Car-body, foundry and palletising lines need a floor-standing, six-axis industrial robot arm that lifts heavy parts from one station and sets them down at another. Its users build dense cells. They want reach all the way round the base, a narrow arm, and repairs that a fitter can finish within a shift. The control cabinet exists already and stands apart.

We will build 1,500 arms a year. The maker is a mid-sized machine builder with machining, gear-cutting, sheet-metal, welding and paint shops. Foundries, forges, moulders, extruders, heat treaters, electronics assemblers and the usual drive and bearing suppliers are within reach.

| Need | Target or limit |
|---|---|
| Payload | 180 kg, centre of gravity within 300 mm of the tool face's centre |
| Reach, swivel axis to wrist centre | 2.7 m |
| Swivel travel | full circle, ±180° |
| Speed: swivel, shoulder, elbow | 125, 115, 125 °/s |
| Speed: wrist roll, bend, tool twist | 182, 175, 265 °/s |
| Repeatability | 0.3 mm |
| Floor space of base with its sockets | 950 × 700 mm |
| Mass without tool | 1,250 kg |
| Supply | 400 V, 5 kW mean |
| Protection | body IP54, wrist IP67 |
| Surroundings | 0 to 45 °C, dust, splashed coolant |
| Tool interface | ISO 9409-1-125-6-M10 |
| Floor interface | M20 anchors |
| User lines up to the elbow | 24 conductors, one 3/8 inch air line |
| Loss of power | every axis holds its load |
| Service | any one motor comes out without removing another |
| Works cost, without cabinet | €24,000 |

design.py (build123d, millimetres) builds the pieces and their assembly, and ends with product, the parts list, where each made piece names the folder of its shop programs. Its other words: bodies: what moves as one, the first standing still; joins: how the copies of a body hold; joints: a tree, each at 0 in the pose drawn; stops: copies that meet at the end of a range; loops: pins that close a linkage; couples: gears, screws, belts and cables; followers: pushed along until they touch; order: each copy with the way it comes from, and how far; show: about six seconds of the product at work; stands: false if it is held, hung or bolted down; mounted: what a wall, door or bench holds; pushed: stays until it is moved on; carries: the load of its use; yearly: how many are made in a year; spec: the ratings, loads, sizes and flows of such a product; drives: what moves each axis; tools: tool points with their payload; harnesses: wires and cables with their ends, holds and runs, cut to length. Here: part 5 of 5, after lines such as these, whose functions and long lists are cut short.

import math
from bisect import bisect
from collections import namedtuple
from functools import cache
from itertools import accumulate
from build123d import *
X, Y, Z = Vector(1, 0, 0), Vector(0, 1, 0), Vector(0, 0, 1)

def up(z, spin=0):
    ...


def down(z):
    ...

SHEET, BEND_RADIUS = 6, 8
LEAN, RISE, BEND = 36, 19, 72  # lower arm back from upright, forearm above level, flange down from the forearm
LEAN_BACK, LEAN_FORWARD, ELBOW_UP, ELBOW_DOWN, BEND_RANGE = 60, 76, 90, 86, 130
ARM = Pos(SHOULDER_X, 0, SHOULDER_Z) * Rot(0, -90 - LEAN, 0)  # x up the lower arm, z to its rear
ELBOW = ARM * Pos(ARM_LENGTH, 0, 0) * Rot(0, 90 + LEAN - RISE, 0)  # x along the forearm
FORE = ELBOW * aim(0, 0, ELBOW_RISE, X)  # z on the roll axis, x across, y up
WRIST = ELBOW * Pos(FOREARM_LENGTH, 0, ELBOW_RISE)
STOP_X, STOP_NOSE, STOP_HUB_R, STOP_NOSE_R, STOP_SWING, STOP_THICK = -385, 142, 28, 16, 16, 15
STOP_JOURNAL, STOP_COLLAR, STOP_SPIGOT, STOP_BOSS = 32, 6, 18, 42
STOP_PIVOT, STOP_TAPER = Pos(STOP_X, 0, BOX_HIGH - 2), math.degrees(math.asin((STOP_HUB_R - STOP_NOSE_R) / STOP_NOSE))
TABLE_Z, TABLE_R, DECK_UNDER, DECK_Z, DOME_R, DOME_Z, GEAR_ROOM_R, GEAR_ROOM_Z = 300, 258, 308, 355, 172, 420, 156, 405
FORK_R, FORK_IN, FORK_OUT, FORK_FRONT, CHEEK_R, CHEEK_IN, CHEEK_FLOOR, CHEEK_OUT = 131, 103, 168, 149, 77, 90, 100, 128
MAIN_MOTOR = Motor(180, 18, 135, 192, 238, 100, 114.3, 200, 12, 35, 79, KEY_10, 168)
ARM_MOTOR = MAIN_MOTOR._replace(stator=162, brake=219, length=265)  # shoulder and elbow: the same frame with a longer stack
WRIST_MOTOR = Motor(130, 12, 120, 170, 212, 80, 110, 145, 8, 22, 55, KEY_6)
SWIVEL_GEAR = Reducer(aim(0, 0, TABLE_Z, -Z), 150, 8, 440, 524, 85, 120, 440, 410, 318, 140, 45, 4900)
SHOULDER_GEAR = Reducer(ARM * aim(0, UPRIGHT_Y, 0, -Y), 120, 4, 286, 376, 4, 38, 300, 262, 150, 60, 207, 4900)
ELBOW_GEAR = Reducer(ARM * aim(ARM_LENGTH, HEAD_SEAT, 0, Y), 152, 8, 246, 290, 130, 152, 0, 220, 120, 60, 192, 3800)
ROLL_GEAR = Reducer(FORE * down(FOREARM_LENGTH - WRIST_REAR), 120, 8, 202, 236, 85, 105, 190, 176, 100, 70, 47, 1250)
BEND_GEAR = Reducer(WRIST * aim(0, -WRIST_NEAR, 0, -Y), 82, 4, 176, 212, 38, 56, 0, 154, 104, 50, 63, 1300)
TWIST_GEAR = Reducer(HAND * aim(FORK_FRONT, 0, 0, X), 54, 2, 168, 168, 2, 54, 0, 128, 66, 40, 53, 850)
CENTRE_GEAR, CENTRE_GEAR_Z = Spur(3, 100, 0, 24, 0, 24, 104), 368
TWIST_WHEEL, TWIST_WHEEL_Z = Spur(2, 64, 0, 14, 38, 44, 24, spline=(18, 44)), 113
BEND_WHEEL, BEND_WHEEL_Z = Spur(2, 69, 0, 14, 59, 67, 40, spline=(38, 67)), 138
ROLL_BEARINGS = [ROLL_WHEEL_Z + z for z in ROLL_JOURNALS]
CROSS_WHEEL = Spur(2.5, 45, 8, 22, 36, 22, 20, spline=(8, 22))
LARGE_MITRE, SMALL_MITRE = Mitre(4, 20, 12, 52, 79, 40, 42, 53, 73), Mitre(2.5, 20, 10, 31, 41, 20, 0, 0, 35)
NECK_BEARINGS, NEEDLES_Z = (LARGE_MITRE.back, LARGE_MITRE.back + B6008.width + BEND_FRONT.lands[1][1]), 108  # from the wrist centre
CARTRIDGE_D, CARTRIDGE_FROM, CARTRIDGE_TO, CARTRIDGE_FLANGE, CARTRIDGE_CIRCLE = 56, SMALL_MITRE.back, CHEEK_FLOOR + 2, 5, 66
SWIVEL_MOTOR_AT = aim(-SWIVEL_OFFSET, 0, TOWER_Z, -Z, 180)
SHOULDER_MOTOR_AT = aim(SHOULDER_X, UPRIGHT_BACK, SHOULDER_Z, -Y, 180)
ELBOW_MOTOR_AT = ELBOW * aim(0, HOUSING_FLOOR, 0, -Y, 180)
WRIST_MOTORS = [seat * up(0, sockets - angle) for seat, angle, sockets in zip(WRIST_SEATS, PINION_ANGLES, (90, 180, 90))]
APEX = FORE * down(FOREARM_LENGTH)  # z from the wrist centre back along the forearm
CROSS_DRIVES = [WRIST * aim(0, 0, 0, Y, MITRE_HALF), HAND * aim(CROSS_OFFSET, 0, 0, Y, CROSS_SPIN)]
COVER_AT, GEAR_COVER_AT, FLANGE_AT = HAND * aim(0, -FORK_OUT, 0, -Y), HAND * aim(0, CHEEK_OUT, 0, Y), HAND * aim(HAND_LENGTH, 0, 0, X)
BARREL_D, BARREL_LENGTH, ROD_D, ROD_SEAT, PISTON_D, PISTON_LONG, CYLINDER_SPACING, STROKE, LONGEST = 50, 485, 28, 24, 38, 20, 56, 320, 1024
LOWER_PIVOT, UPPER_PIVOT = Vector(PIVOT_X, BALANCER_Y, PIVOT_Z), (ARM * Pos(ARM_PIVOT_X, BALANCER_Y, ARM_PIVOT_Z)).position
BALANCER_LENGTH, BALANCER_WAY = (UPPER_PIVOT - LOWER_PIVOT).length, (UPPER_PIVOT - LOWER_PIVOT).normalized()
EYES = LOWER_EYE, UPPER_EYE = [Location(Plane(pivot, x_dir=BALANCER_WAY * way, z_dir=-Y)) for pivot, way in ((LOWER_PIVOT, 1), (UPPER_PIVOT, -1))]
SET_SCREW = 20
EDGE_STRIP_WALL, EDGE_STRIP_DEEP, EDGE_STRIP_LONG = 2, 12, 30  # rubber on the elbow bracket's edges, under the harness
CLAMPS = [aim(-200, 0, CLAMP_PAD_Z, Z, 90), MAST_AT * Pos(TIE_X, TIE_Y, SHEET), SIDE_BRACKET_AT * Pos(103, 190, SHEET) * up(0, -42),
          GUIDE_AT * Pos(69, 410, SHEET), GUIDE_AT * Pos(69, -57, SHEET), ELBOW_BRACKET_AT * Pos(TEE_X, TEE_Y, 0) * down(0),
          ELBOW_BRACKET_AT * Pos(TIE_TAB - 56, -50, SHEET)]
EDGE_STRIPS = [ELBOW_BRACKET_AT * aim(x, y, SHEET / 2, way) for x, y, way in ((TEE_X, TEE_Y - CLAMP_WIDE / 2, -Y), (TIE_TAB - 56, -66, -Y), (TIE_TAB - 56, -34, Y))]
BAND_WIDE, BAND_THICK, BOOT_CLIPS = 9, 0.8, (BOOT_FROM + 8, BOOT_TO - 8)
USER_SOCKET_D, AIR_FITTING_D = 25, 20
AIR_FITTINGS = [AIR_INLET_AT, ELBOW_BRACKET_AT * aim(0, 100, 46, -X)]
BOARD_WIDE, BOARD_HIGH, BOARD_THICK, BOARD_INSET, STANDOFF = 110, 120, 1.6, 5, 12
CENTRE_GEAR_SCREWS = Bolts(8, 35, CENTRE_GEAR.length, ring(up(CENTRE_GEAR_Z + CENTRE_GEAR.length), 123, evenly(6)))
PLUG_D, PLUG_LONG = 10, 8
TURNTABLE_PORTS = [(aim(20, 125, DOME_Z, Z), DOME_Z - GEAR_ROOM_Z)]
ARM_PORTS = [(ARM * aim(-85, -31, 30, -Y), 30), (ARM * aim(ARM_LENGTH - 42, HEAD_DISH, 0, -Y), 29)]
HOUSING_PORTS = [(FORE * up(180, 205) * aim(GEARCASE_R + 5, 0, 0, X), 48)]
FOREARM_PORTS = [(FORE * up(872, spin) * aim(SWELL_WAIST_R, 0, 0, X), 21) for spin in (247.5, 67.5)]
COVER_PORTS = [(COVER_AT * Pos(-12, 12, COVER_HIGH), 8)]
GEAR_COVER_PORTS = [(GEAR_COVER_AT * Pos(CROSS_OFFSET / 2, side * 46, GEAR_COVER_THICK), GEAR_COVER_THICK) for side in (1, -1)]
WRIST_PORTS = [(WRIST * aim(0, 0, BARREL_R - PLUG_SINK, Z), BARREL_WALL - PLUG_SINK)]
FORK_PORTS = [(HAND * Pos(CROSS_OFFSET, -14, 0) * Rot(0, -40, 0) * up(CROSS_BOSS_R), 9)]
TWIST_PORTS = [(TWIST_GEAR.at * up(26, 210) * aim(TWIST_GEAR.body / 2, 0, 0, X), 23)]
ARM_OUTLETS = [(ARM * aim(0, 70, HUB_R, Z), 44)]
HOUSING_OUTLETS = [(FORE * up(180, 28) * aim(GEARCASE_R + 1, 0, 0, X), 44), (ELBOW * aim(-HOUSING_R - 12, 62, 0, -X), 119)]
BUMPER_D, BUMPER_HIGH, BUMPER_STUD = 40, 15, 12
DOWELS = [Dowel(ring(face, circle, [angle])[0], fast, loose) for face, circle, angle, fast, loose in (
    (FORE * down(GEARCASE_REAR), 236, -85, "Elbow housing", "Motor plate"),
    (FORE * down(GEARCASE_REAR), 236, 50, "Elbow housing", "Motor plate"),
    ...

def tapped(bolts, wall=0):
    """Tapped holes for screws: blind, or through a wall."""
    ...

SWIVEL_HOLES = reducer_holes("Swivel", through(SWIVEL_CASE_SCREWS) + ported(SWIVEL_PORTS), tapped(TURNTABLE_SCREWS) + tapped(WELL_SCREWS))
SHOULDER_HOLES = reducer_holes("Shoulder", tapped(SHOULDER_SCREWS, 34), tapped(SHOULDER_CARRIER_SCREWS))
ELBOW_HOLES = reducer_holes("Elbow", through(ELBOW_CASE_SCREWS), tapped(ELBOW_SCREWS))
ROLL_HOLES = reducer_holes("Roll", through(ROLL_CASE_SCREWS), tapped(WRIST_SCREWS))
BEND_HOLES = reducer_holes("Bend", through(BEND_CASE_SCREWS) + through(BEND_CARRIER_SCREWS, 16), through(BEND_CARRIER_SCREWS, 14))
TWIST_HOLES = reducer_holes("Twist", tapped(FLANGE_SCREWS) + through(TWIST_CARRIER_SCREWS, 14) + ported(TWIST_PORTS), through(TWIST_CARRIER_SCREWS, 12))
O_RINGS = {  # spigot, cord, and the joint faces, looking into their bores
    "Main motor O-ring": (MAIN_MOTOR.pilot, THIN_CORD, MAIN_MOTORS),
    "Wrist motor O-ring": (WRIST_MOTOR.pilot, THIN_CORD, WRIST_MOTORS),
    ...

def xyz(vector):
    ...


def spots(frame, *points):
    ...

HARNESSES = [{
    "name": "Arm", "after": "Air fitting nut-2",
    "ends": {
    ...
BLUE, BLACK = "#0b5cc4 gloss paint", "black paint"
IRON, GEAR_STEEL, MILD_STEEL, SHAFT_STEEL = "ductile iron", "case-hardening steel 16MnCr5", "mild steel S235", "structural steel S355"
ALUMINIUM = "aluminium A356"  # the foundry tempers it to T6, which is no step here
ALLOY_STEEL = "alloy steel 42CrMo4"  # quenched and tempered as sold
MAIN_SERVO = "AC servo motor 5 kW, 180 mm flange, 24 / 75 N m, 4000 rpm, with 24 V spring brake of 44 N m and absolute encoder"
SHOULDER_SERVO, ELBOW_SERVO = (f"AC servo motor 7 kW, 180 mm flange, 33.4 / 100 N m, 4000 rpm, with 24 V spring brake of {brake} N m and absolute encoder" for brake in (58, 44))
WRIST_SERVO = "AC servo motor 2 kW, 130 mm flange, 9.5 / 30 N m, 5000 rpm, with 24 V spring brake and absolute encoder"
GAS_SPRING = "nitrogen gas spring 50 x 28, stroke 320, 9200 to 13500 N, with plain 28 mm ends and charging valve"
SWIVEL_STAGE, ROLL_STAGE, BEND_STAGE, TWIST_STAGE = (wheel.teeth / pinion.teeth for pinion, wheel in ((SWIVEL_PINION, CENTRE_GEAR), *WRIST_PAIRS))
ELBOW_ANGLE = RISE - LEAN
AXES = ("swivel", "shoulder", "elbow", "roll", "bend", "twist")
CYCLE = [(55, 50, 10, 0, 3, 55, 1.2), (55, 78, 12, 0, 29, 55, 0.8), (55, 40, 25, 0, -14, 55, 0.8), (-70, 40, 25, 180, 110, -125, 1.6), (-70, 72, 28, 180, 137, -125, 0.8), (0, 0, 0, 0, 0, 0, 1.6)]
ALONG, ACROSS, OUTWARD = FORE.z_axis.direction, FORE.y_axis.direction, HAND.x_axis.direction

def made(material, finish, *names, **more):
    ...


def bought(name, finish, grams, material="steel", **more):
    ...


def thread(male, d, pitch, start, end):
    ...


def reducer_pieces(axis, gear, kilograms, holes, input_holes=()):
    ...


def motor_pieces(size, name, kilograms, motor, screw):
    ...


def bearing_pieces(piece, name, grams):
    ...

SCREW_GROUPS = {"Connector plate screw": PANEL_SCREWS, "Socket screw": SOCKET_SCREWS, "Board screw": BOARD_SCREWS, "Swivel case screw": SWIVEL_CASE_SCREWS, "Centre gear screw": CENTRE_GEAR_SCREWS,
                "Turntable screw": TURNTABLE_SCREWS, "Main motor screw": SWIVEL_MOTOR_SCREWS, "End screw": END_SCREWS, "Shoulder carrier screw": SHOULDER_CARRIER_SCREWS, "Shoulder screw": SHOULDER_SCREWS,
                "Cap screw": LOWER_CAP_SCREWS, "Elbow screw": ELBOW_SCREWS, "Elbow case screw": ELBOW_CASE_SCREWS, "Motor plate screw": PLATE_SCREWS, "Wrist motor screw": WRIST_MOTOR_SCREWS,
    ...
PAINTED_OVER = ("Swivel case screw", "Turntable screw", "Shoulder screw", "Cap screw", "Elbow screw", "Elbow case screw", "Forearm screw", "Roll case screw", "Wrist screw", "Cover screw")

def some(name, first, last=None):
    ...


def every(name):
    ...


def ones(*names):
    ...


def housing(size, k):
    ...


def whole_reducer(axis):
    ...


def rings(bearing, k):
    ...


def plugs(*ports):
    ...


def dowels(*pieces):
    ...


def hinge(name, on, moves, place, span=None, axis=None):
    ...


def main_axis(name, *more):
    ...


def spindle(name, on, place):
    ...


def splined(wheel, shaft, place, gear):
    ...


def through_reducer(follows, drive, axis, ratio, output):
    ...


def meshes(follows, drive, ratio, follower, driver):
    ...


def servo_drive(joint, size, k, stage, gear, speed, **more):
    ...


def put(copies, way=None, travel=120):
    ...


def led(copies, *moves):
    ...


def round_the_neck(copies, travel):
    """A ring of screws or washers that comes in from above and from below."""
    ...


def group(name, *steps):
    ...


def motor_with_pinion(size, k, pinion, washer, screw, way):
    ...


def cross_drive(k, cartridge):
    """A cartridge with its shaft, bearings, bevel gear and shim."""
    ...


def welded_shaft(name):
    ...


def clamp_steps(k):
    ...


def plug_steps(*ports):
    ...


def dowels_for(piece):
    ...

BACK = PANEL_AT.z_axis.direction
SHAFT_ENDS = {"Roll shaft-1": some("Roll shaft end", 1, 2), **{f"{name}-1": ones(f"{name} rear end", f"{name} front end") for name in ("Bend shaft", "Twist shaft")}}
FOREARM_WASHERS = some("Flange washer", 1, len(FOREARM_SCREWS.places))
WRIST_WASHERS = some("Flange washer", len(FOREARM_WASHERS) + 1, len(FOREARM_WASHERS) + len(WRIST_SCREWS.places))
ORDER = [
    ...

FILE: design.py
    group("forearm", put("Forearm-1"), *dowels_for("Elbow housing"), *dowels_for("Roll reducer case"), *plug_steps(*FOREARM_PORTS)),
    put("@forearm", ALONG), *round_the_neck(FOREARM_WASHERS, 200), *round_the_neck(every("Forearm screw"), 200),
    group("roll shaft", *welded_shaft("Roll shaft-1")), put("@roll shaft", ALONG, 800),
    put("Roll seal-1", ALONG), put("Roll case O-ring-1", ALONG), put(whole_reducer("Roll"), ALONG), put(every("Roll case screw"), ALONG, 150),
    # The wrist is built and shimmed on a bench, and goes on whole at its flange.
    group("bend bevel", put("Large bevel gear-1"), put(rings("Bearing 6004", 1), ALONG)),
    group("bend shaft", *welded_shaft("Bend shaft-1"), put(ones("Needle cup", "Needle cage"), ALONG), put(rings("Bearing 6008", 1), ALONG), put(rings("Bearing 6909", 1), -ALONG, 900)),
    group("twist shaft", *welded_shaft("Twist shaft-1")),
    group("bend reducer", put(whole_reducer("Bend")), put("Bevel shim-1", Y), put("Large bevel gear-2", Y)),
    group("twist reducer", put(whole_reducer("Twist")), put("Small bevel gear-4", -OUTWARD)),
    cross_drive(1, "Trunnion cartridge-1"), cross_drive(2, "Bearing cartridge-1"),
    group("wrist", put("Wrist housing-1"), *dowels_for("Roll reducer carrier"), *plug_steps(*WRIST_PORTS),
          led("@bend bevel", ALONG * 52, -Y * 180), put("Neck shim-1", -ALONG, 200), put("@bend shaft", -ALONG, 200), put("Neck shim-2", -ALONG, 900), put("Bore circlip-1", -ALONG, 900),
          led("Small bevel gear-1", ALONG * 32, -Y * 180), put("@twist shaft", -ALONG, 1150),
          put("Trunnion O-ring-1", Y), put("Fork-1", OUTWARD, 260), *(step for part in ("Bend reducer carrier", "Bend reducer case", "Twist reducer carrier") for step in dowels_for(part)),
          put(ones("Bend O-ring", "Bend case O-ring"), -Y), put("Twist O-ring-1", OUTWARD), put("@bend reducer", -Y, 180), put(every("Bend carrier screw") + every("Bend case screw"), -Y),
          put("Cheek seal-1", Y), put(rings("Bearing 6816", 1), Y), put("@cross drive 1", Y, 150), put("@cross drive 2", Y, 150), put(every("Trunnion screw") + every("Cartridge screw"), Y),
          put("Cross wheel-1", Y), put("Cross wheel-2", Y), put(some("Circlip", 1, 2), Y),
          put("@twist reducer", OUTWARD), put(every("Twist carrier screw"), OUTWARD),
          put("Cover O-ring-1", -Y), put("Wrist cover-1", -Y), put(some("Cover screw", 1, 12), -Y), put("Gear cover-1", Y), put(some("Cover screw", 13, 20), Y),
          *plug_steps(*COVER_PORTS, *GEAR_COVER_PORTS, *FORK_PORTS, *TWIST_PORTS)),
    put("Roll O-ring-1", ALONG), put("@wrist", ALONG, 950), *round_the_neck(WRIST_WASHERS, 40), *round_the_neck(every("Wrist screw"), 38),
    # The wrist motors go in last, so that the wheels are free to turn while the splines find them.
    put(some("Wrist motor O-ring", 1, 3), -ALONG, 30),
    *(step for k, (pinion, screw) in enumerate((("Roll pinion-1", "Long pinion screw-1"), ("Bend pinion-1", "Pinion screw-1"), ("Twist pinion-1", "Pinion screw-2")), 1)
      for step in (motor_with_pinion("Wrist", k, pinion, f"Small end washer-{k}", screw, ALONG), put(f"@Wrist motor {k}", -ALONG), put(some("Wrist motor screw", 4 * k - 3, 4 * k), -ALONG, 60))),
    group("flange", put("Tool flange-1"), *dowels_for("Twist reducer case")), put("Flange O-ring-1", OUTWARD), put("@flange", OUTWARD), put(every("Flange screw"), OUTWARD),
    group("guide", put("Harness guide-1"), put("Guide stay-1", Y), put(every("Guide screw"), Y)), put("@guide", ARM.z_axis.direction, 60), put(some("Bracket screw", 3, 6), ARM.z_axis.direction, 30), put("Elbow bracket-1", -ALONG), put(some("Bracket screw", 7, 8), -ALONG, 30),
    *(put(f"Edge strip-{k}", place.z_axis.direction, 30) for k, place in enumerate(EDGE_STRIPS, 1)),
    put(["User socket-2", "Air fitting-2"], -ACROSS, 40), put(["User socket nut-2", "Air fitting nut-2"], ACROSS, 30),
    # The harness is laid here; then its clamps are shut and its earth lead is screwed down, those in the base through the rear window.
    *(led(copies, Z * 30, -X * 320) for copies in ("Base clamp-1", some("Clamp screw", 1, 2), "Earth lock washer-1")), led("Earth screw-1", Z * 40, -X * 320),
    *(step for k in range(2, len(CLAMPS) + 1) for step in clamp_steps(k)),
    group("connector plate", put("Connector plate-1"), put(ones("Main socket", "User socket", "Air fitting"), BACK), put(every("Socket screw"), BACK),
          put(ones("User socket nut", "Air fitting nut") + some("Standoff", 1, 6), -BACK), put("Encoder board-1", -BACK), put(every("Board screw"), -BACK)),
    put("Plate gasket-1", BACK), put(some("Plate spacer", 1, 10), BACK), put("@connector plate", BACK), put(every("Connector plate screw"), BACK),
]

PRESSED = [
    ("Cable tube-1", "Turntable-1"), ("Balancer pin-1", "Turntable-1"), ("Balancer pin-2", "Lower arm-1"),
    ("Tube seal-1", "Swivel reducer input-1"), ("Roll seal-1", "Forearm-1"), ("Roll seal-2", "Elbow housing-1"), ("Cheek seal-1", "Fork-1"),
    ("Needle bearing outer ring-1", "Lower balancer head-1"), ("Needle bearing outer ring-2", "Upper balancer head-1"), *((f"Dowel-{k}", f"{dowel.fast}-1") for k, dowel in enumerate(DOWELS, 1)),
    *((part, "Roll wheel-1") for part in ("Bearing 6816 inner ring-2", *ones("Bearing 6812 inner ring", "Bearing 6811 outer ring", "Bearing 6810 outer ring"))),
    *((part, "Bend wheel-1") for part in ones("Bearing 6811 inner ring", "Bearing 6810 inner ring", "Bearing 6807 outer ring")), ("Bearing 6807 inner ring-1", "Twist wheel-1"), ("Bearing 6804 outer ring-1", "Twist wheel-1"),
    *((part, "Bend shaft front end-1") for part in ones("Large bevel gear", "Bearing 6008 inner ring", "Bearing 6909 inner ring", "Needle cup")),
    ("Bearing 6004 inner ring-1", "Twist shaft front end-1"), ("Bearing 6004 outer ring-1", "Large bevel gear-1"),
    ("Large bevel gear-2", "Bend reducer input-1"), ("Small bevel gear-1", "Twist shaft front end-1"), ("Small bevel gear-4", "Twist reducer input-1"),
    ("Bearing 6816 outer ring-1", "Fork-1"),
    *((part, f"Cross shaft-{k}") for k in (1, 2) for part in (f"Small bevel gear-{k + 1}", *some("Bearing 6004 inner ring", 2 * k, 2 * k + 1))),
    *((part, cartridge) for k, cartridge in enumerate(ones("Trunnion cartridge", "Bearing cartridge"), 1) for part in some("Bearing 6004 outer ring", 2 * k, 2 * k + 1)),
]

product = {
    "name": "Six-axis handling robot, 180 kg, 2.7 m",
    "yearly": 1500,
    "pieces": {
        **made(IRON, BLUE, "Base", "Turntable", "Lower arm", "Elbow housing", "Wrist housing", "Fork", "Lower balancer head", "Upper balancer head"),
        **made(ALUMINIUM, BLUE, "Forearm", "Motor plate", "Wrist cover"),
        **made("aluminium 6061-T6", BLUE, "Lower balancer cap", "Upper balancer cap"),
        **made(GEAR_STEEL, "ground steel", "Centre gear", "Swivel pinion", "Roll pinion", "Bend pinion", "Twist pinion", "Roll wheel", "Bend wheel", "Twist wheel", "Cross wheel", "Large bevel gear", "Small bevel gear"),
        **made(SHAFT_STEEL, "bright steel", "Roll shaft", "Bend shaft", "Twist shaft"),
        **made(ALLOY_STEEL, "bright steel", "Roll shaft end", "Bend shaft rear end", "Bend shaft front end", "Twist shaft rear end", "Twist shaft front end"),
        **made("steel C45", "bright steel", "Bearing cartridge"),
        **made("steel C45", "ground steel", "Trunnion cartridge"),
        **made("steel C45", "blackened steel", "Cable tube"),
        **made("steel DC01", "bright steel", "Cartridge shim"),
        **made("acetal (POM)", "black plastic", "Tube liner"),
        **made("wear steel 450 HB", "blackened steel", "Swivel stop"),
        **made(ALLOY_STEEL, "blackened steel", "Stop bush", "Large end washer", "Small end washer", "Balancer keeper"),
        **made(ALLOY_STEEL, "bright steel", "Cross shaft", "Balancer pin"),
        **made("steel C45", "brass", "Tool flange"),
        **made(MILD_STEEL, "zinc steel", "Base clamp", "Harness clamp", "Bundle clamp", "Harness hood"),
        **made("rubber NBR", "black rubber", "Cable boot", flexible=True),
        **made(MILD_STEEL, BLACK, "Harness guide", "Guide stay", "Harness mast", "Side bracket", "Elbow bracket"),
        **made(MILD_STEEL, BLUE, "Gear cover"),
        **made("aluminium 5052-H32", BLUE, "Connector plate"),
        **made("foam", "black rubber", "Plate gasket"),  # closed-cell nitrile sponge
        **made("FR4", "green plastic", "Encoder board"),
        **motor_pieces("Main", MAIN_SERVO, 24, MAIN_MOTOR, 10),
        **motor_pieces("Shoulder", SHOULDER_SERVO, 30, ARM_MOTOR, 10),
        **motor_pieces("Elbow", ELBOW_SERVO, 30, ARM_MOTOR, 10),
        **motor_pieces("Wrist", WRIST_SERVO, 10, WRIST_MOTOR, 8),
        **reducer_pieces("Swivel", SWIVEL_GEAR, 140, SWIVEL_HOLES, tapped(CENTRE_GEAR_SCREWS)),
        **reducer_pieces("Shoulder", SHOULDER_GEAR, 57, SHOULDER_HOLES),
        **reducer_pieces("Elbow", ELBOW_GEAR, 44, ELBOW_HOLES),
        **reducer_pieces("Roll", ROLL_GEAR, 20, ROLL_HOLES),
        **reducer_pieces("Bend", BEND_GEAR, 14, BEND_HOLES),
        **reducer_pieces("Twist", TWIST_GEAR, 8, TWIST_HOLES),
        "Gas spring barrel": bought(GAS_SPRING, BLACK, 4200),
        "Gas spring valve": bought(GAS_SPRING, "nickel", 35),
        "Gas spring rod": bought(GAS_SPRING, "chrome", 1900),
        **bearing_pieces("Needle bearing", "needle roller bearing NA6910 2RS, 50 x 72 x 40", 530),
        # A bearing with both rings pressed has clearance C3.
        **bearing_pieces("Bearing 6004", "ball bearing 6004 2RS C3, 20 x 42 x 12", 69),
        **bearing_pieces("Bearing 6008", "ball bearing 6008, 40 x 68 x 15", 190),
        **bearing_pieces("Bearing 6909", "ball bearing 6909 2RS, 45 x 68 x 12", 130),
        **bearing_pieces("Bearing 6804", "BEARING 6804", 18),
        **bearing_pieces("Bearing 6807", "ball bearing 6807 2RS C3, 35 x 47 x 7", 29),
        **bearing_pieces("Bearing 6810", "ball bearing 6810 2RS C3, 50 x 65 x 7", 52),
        **bearing_pieces("Bearing 6811", "ball bearing 6811 C3, 55 x 72 x 9", 83),
        **bearing_pieces("Bearing 6812", "ball bearing 6812, 60 x 78 x 10", 105),
        **{f"Needle {part}": bought("drawn cup needle bearing HK2216, 22 x 28 x 16", "bright steel", grams, "bearing steel") for part, grams in (("cup", 11.55), ("cage", 9.45))},
        **bearing_pieces("Bearing 6816", "ball bearing 6816, 80 x 100 x 10", 150),
        **{name: {"bought": f"ISO4762 M{bolts.size}x{bolts.length}", "finish": BLUE if name in PAINTED_OVER else "blackened steel"} for name, bolts in SCREW_GROUPS.items()},
        "Set screw": {"bought": f"ISO4026 M8x{SET_SCREW}"},
        "Stop washer": bought("large washer ISO 7093 M16, 17 x 50 x 3", "blackened steel", 41),
        "Flange washer": {"bought": "ISO7089 M10", "finish": BLUE},
        "Thrust washer": bought("plain bearing thrust washer 62 x 78 x 2, PTFE on steel", "bronze", 27),
        "Circlip": bought("shaft circlip DIN 471 20 x 1.2, groove 19 x 1.3", "blackened spring steel", 1.3, "spring steel", flexible=True),
        "Bore circlip": bought("bore circlip DIN 472 68 x 2.5, groove 71 x 2.65", "blackened spring steel", 19, "spring steel", flexible=True),
        "Wave washer": bought("wave spring washer for bearing 6812, 77.6 x 68 x 0.8, 150 N", "bright steel", 6.9, "spring steel", flexible=True),
        "Neck shim": bought("shim ring 55 x 68 x 1, steel, DIN 988", "bright steel", 9.8),
        "Bevel shim": bought("shim ring 40 x 50 x 1, steel, DIN 988", "bright steel", 5.5),
        "Earth lock washer": bought("spring lock washer M6, DIN 127 B, 6.1 x 11.8 x 1.6", "zinc steel", 0.86),
        **{f"{size} hose clip": bought(f"worm-drive hose clip DIN 3017, {span} x {BAND_WIDE}", "zinc steel", grams) for size, span, grams in (("Large", "90-110", 34), ("Small", "25-40", 22))},
        "Dowel": {"bought": "ISO2338 8x20"},
        **{name: bought(f"O-ring {spigot:.0f} x {cord}, NBR 70", "black rubber", round(0.003 * spigot * cord**2, 1), "rubber NBR") for name, (spigot, cord, _) in O_RINGS.items()},
        "Plate spacer": bought("aluminium spacer ring 6.4 x 12 x 4", "aluminium", 0.9, "aluminium"),
        "Roll seal": bought("rotary shaft seal 55 x 72 x 8, type A, nbr", "black rubber", 30, "rubber"),
        "Cheek seal": bought("rotary shaft seal 80 x 95 x 8, type A, nbr", "black rubber", 26, "rubber"),
        "Tube seal": bought("rotary shaft seal 90 x 110 x 12, type A, nbr", "black rubber", 55, "rubber"),
        "Grease plug": bought("taper screw plug DIN906 M10x1, steel, hexagon socket 5", "zinc steel", 3.9, MILD_STEEL, threads=[{**thread(True, PLUG_D, 1, 0, -PLUG_LONG), "taper": "1:16"}]),
        "Bumper": bought("polyurethane stop buffer 40 x 15, stud M8", BLUE, 45, "rubber", threads=[thread(True, 8, 1.25, 0, -BUMPER_STUD)]),
        "Edge strip": bought(f"clip-on rubber edge strip with steel core, for {SHEET} mm sheet, {EDGE_STRIP_LONG} mm long", "black rubber", 3, "rubber", flexible=True),
        "Standoff": bought("hexagon standoff M3 x 12, male-female, brass", "brass", 2.5, "brass", threads=[thread(True, 3, 0.5, -STANDOFF, -STANDOFF - 5), thread(False, 3, 0.5, 0, -7)]),
        "Main socket": bought("heavy-duty bulkhead socket 24 B with flange gasket and crimp modules, 500 V 16 A", "grey paint", 420, "aluminium"),
        "User socket": bought("circular panel socket M23, 26 poles, M25 x 1.5, with panel seal", "nickel", 70, "brass", threads=[thread(True, USER_SOCKET_D, 1.5, 0, -20)]),
        "User socket nut": bought("lock nut M25 x 1.5", "nickel", 12, "brass", threads=[thread(False, USER_SOCKET_D, 1.5, 0, 5)]),
        "Air fitting": bought("push-in bulkhead union for 3/8 inch hose, M20 x 1, with panel seal", "nickel", 60, "brass", threads=[thread(True, AIR_FITTING_D, 1, 0, -20)]),
        "Air fitting nut": bought("lock nut M20 x 1", "nickel", 8, "brass", threads=[thread(False, AIR_FITTING_D, 1, 0, 5)]),
    },
    "bodies": {
        "base": ["Base-1"],
        "swivel stop": ["Swivel stop-1"],
        "turntable": [*ones("Turntable", "Swivel reducer carrier", "Cable tube", "Shoulder reducer carrier", "Balancer pin", "Needle bearing inner ring", "Balancer keeper", "Side bracket"),
                      *some("Tube liner", 1, 2), *some("Harness mast", 1, 2), *every("Turntable screw"), *every("Well screw"), *every("Shoulder carrier screw"), *housing("Main", 1), *housing("Shoulder", 1), *some("Main motor screw", 1, 8),
                      "Thrust washer-1", "Thrust washer-3", "End screw-2", *plugs(*TURNTABLE_PORTS), *dowels("Turntable"), *some("Bumper", 1, 2), *some("Bracket screw", 1, 2), *every("Mast screw"),
                      *some("Harness clamp", 1, 2), *some("Clamp screw", 3, 6), *ones("Swivel O-ring", "Shoulder O-ring"), *some("Main motor O-ring", 1, 2),
                      *ones("Cable boot", "Large hose clip", "Small hose clip", "Harness hood"), *every("Hood screw")],
        "centre gear": [*ones("Centre gear", "Swivel reducer input", "Tube seal"), *every("Centre gear screw")],
        "swivel rotor": ones("Main motor rotor", "Swivel pinion", "Large end washer", "End screw"),
        "shoulder rotor": ["Shoulder motor rotor-1", "Shoulder reducer input-1"],
        "lower arm": [*ones("Lower arm", "Shoulder reducer case", "Elbow reducer carrier", "Harness guide", "Guide stay"), *every("Guide screw"), *every("Shoulder screw"), *every("Elbow screw"), "Balancer pin-2", "Needle bearing inner ring-2",
                      "Balancer keeper-2", "Thrust washer-2", "Thrust washer-4", "End screw-3", *plugs(*ARM_PORTS, *ARM_OUTLETS), *dowels("Lower arm"), *some("Bumper", 3, 4), *some("Bracket screw", 3, 6),
                      *some("Harness clamp", 3, 4), *some("Clamp screw", 7, 10), *ones("Shoulder case O-ring", "Elbow O-ring")],
        "balancer rods": [*ones("Lower balancer head", "Lower balancer cap", "Needle bearing outer ring"), *some("Cap screw", 1, 4), *some("Gas spring rod", 1, 2), *some("Set screw", 1, 2)],
        "balancer barrels": [*ones("Upper balancer head", "Upper balancer cap"), "Needle bearing outer ring-2", *some("Cap screw", 5, 8), *some("Gas spring barrel", 1, 2), *some("Gas spring valve", 1, 2), *some("Set screw", 3, 4)],
        "upper arm": [*ones("Elbow housing", "Elbow reducer case", "Motor plate", "Forearm", "Roll reducer case", "Elbow bracket", "Wave washer", "Bearing 6804 inner ring", "Bearing 6812 outer ring"), "Bearing 6816 outer ring-2",
                      *every("Elbow case screw"), *every("Motor plate screw"), *every("Wrist motor screw"), *every("Forearm screw"), *FOREARM_WASHERS, *every("Roll case screw"), *dowels("Elbow housing", "Forearm"),
                      *housing("Elbow", 1), *some("Main motor screw", 9, 12), *housing("Wrist", 1), *housing("Wrist", 2), *housing("Wrist", 3), *some("Bracket screw", 7, 8),
                      *plugs(*HOUSING_PORTS, *HOUSING_OUTLETS, *FOREARM_PORTS), "Elbow O-ring-2", "Main motor O-ring-3", *some("Wrist motor O-ring", 1, 3), "Roll case O-ring-1", *some("Roll seal", 1, 2),
                      *some("Bundle clamp", 1, 2), *some("Clamp screw", 11, 14), *some("Edge strip", 1, 3), "User socket-2", "User socket nut-2", "Air fitting-2", "Air fitting nut-2"],
        "elbow rotor": ["Elbow motor rotor-1", "Elbow reducer input-1"],
        "roll rotor": ones("Wrist motor rotor", "Roll pinion", "Small end washer", "Long pinion screw"),
        "bend rotor": ["Wrist motor rotor-2", "Bend pinion-1", "Small end washer-2", "Pinion screw-1"],
        "twist rotor": ["Wrist motor rotor-3", "Twist pinion-1", "Small end washer-3", "Pinion screw-2"],
        "roll shaft": [*ones("Roll shaft", "Roll wheel", "Roll reducer input", "Bearing 6811 outer ring", "Bearing 6810 outer ring", "Bearing 6812 inner ring"), "Bearing 6816 inner ring-2", *SHAFT_ENDS["Roll shaft-1"]],
        "bend shaft": [*ones("Bend shaft", "Large bevel gear", "Bearing 6004 outer ring", "Bearing 6008 inner ring", "Bearing 6909 inner ring", "Needle cup", "Needle cage"), *SHAFT_ENDS["Bend shaft-1"]],
        "twist shaft": [*ones("Twist shaft", "Small bevel gear", "Bearing 6004 inner ring"), *SHAFT_ENDS["Twist shaft-1"]],
        "bend wheel": ones("Bend wheel", "Bearing 6811 inner ring", "Bearing 6810 inner ring", "Bearing 6807 outer ring"),
        "twist wheel": ones("Twist wheel", "Bearing 6807 inner ring", "Bearing 6804 outer ring"),
        "cross wheel": ["Cross wheel-1"],
        "wrist": [*ones("Wrist housing", "Roll reducer carrier", "Bend reducer carrier", "Trunnion cartridge", "Cartridge shim", "Bearing 6816 inner ring", "Bearing 6008 outer ring", "Bearing 6909 outer ring"),
                  *every("Wrist screw"), *WRIST_WASHERS, *every("Bend carrier screw"), *every("Trunnion screw"), *some("Bearing 6004 outer ring", 2, 3), *plugs(*WRIST_PORTS), *dowels("Wrist housing"),
                  *some("Neck shim", 1, 2), *ones("Bore circlip", "Roll O-ring", "Bend O-ring", "Trunnion O-ring")],
        "bend input": ["Bend reducer input-1", "Large bevel gear-2", "Bevel shim-1"],
        "first cross shaft": ["Cross shaft-1", "Circlip-1", "Small bevel gear-2", *some("Bearing 6004 inner ring", 2, 3)],
        "fork": [*ones("Fork", "Bend reducer case", "Twist reducer carrier", "Wrist cover", "Gear cover", "Bearing 6816 outer ring", "Cheek seal", "Bearing cartridge"), "Cartridge shim-2",
                 *some("Bearing 6004 outer ring", 4, 5), *every("Cartridge screw"), *every("Bend case screw"), *every("Twist carrier screw"), *some("Cover screw", 1, 20),
                 *plugs(*COVER_PORTS, *GEAR_COVER_PORTS, *FORK_PORTS), *dowels("Fork"), *ones("Bend case O-ring", "Twist O-ring", "Cover O-ring")],
        "second cross shaft": ["Cross shaft-2", "Cross wheel-2", "Circlip-2", "Small bevel gear-3", *some("Bearing 6004 inner ring", 4, 5)],
        "twist input": ["Twist reducer input-1", "Small bevel gear-4"],
        "flange": [*ones("Tool flange", "Twist reducer case", "Flange O-ring"), *every("Flange screw"), *plugs(*TWIST_PORTS), *dowels("Tool flange")],
    },
    # Dowels (m6) and shaft seals are oversize as sold, and drawn at their nominal size
    "joins": [*([a, b, "press"] for a, b in PRESSED), *([end, shaft, "weld"] for shaft, ends in SHAFT_ENDS.items() for end in ends),
              *([liner, "Cable tube-1", "snap"] for liner in some("Tube liner", 1, 2)),
              *([strip, "Elbow bracket-1", "clamp"] for strip in some("Edge strip", 1, 3)),
              *([copy, "Cable boot-1", "clamp"] for copy in ones("Cable tube", "Large hose clip", "Small hose clip"))],
    "joints": [
        main_axis("swivel", "base", "turntable", up(TABLE_Z), [-180, 180]),
        main_axis("shoulder", "turntable", "lower arm", ARM, [LEAN - LEAN_BACK, LEAN + LEAN_FORWARD], Y),
        main_axis("elbow", "lower arm", "upper arm", ELBOW, [-ELBOW_DOWN - ELBOW_ANGLE, ELBOW_UP - ELBOW_ANGLE], -Y),
        main_axis("roll", "upper arm", "wrist", ROLL_GEAR.at, [-360, 360], ALONG),
        main_axis("bend", "wrist", "fork", WRIST, [BEND - BEND_RANGE, BEND + BEND_RANGE], -Y),
        main_axis("twist", "fork", "flange", FLANGE_AT, [-360, 360]),
        hinge("swivel stop", "base", "swivel stop", STOP_PIVOT * up(STOP_COLLAR + STOP_THICK / 2), [-STOP_SWING, STOP_SWING]),
        hinge("balancer swing", "turntable", "balancer rods", LOWER_EYE, [-90, 20]),  # it has no stops: the shoulder's travel limits it
        {"name": "balancer stroke", "type": "slide", "on": "balancer rods", "moves": "balancer barrels", "at": xyz(UPPER_PIVOT), "axis": xyz(BALANCER_WAY), "range": [LONGEST - STROKE - BALANCER_LENGTH, LONGEST - BALANCER_LENGTH]},
        spindle("centre gear", "turntable", up(CENTRE_GEAR_Z)), spindle("swivel rotor", "turntable", SWIVEL_MOTOR_AT),
        spindle("shoulder rotor", "turntable", SHOULDER_MOTOR_AT), spindle("elbow rotor", "upper arm", ELBOW_MOTOR_AT),
        *(spindle(f"{axis} rotor", "upper arm", place) for axis, place in zip(("roll", "bend", "twist"), WRIST_MOTORS)),
        spindle("roll shaft", "upper arm", FORE * up(ROLL_BEARINGS[0])), spindle("bend shaft", "wrist", APEX * down(NECK_BEARINGS[0])), spindle("twist shaft", "wrist", APEX * down(SMALL_MITRE.back)),
        spindle("bend wheel", "upper arm", FORE * up(BEND_WHEEL_Z)), spindle("twist wheel", "upper arm", FORE * up(TWIST_WHEEL_Z)), spindle("cross wheel", "fork", CROSS_DRIVES[0] * up(CARTRIDGE_TO)),
        spindle("bend input", "wrist", BEND_GEAR.at), spindle("first cross shaft", "wrist", CROSS_DRIVES[0] * up(CHEEK_IN)),
        spindle("second cross shaft", "fork", CROSS_DRIVES[1] * up(CHEEK_IN)), spindle("twist input", "fork", TWIST_GEAR.at),
    ],
    "stops": [*({"joint": "balancer stroke", "at": LONGEST - short - BALANCER_LENGTH, "between": ["Gas spring rod-1", "Gas spring barrel-1"]} for short in (STROKE, 0)),
              *({"joint": "swivel stop", "at": swing, "between": ["Swivel stop-1", "Base-1"]} for swing in (-STOP_SWING, STOP_SWING))],
    "followers": [{"joint": "swivel stop", "between": ["Swivel stop-1", "Turntable-1"], "pushed": True}],
    # The wrist is a differential: three shafts mesh on one link and are splined to wheels that mesh on the next.
    "loops": [{"between": ["balancer barrels", "lower arm"], "at": xyz(UPPER_PIVOT), "axis": xyz(Y)}, splined("bend wheel", "bend shaft", FORE * up(BEND_WHEEL_Z), BEND_WHEEL),
              splined("twist wheel", "twist shaft", FORE * up(TWIST_WHEEL_Z), TWIST_WHEEL), splined("cross wheel", "first cross shaft", CROSS_DRIVES[0] * up(CARTRIDGE_TO), CROSS_WHEEL)],
    "couples": [
        through_reducer("centre gear", "swivel", "Swivel", SWIVEL_GEAR.ratio, "carrier"), meshes("swivel rotor", "centre gear", SWIVEL_STAGE, "Swivel pinion-1", "Centre gear-1"),
        through_reducer("shoulder rotor", "shoulder", "Shoulder", SHOULDER_GEAR.ratio, "case"), through_reducer("elbow rotor", "elbow", "Elbow", -ELBOW_GEAR.ratio, "case"),
        through_reducer("roll shaft", "roll", "Roll", ROLL_GEAR.ratio, "carrier"), meshes("roll rotor", "roll shaft", -ROLL_STAGE, "Roll pinion-1", "Roll wheel-1"),
        through_reducer("bend input", "bend", "Bend", -BEND_GEAR.ratio, "case"), meshes("bend shaft", "bend input", 1, "Large bevel gear-1", "Large bevel gear-2"),
        meshes("bend rotor", "bend wheel", -BEND_STAGE, "Bend pinion-1", "Bend wheel-1"),
        through_reducer("twist input", "twist", "Twist", -TWIST_GEAR.ratio, "case"), meshes("second cross shaft", "twist input", -1, "Small bevel gear-3", "Small bevel gear-4"),
        meshes("cross wheel", "second cross shaft", -1, "Cross wheel-1", "Cross wheel-2"), meshes("twist shaft", "first cross shaft", 1, "Small bevel gear-1", "Small bevel gear-2"),
        meshes("twist rotor", "twist wheel", -TWIST_STAGE, "Twist pinion-1", "Twist wheel-1"),
    ],
    "drives": [
        servo_drive("swivel", "Main", 1, SWIVEL_STAGE, SWIVEL_GEAR, 125),
        servo_drive("shoulder", "Shoulder", 1, 1, SHOULDER_GEAR, 115),
        servo_drive("elbow", "Elbow", 1, 1, ELBOW_GEAR, 125),
        servo_drive("roll", "Wrist", 1, ROLL_STAGE, ROLL_GEAR, 182),
        servo_drive("bend", "Wrist", 2, BEND_STAGE, BEND_GEAR, 175, **{"with": "roll"}),
        servo_drive("twist", "Wrist", 3, TWIST_STAGE, TWIST_GEAR, 265, **{"with": "bend"}),  # its motor turns with the roll as well
    ],
    "tools": [{"on": "Tool flange-1", "at": xyz(FLANGE_AT.position), "payload_kg": 180}],
    "carries": [{"on": ["Tool flange-1"], "newtons": 1770}],
    "harnesses": HARNESSES,
    "order": ORDER,
    "show": [{"move": dict(zip(AXES, pose)), "seconds": seconds} for *pose, seconds in CYCLE],
    "stands": False,
    "mounted": ["Base-1"],
    "spec": {"grams": 1020000, "mates": [["Tool flange-1", "PCD 125"]], "volts": 400, "watts": 5000, "ip": 54,  # of the body; the wrist is IP67
             "flows": [{"of": "air", "bar": 5, "in": spots(AIR_FITTINGS[0], (0, 0, 15))[0], "out": spots(AIR_FITTINGS[1], (0, 0, 15))[0], "bore": 6}]},
}
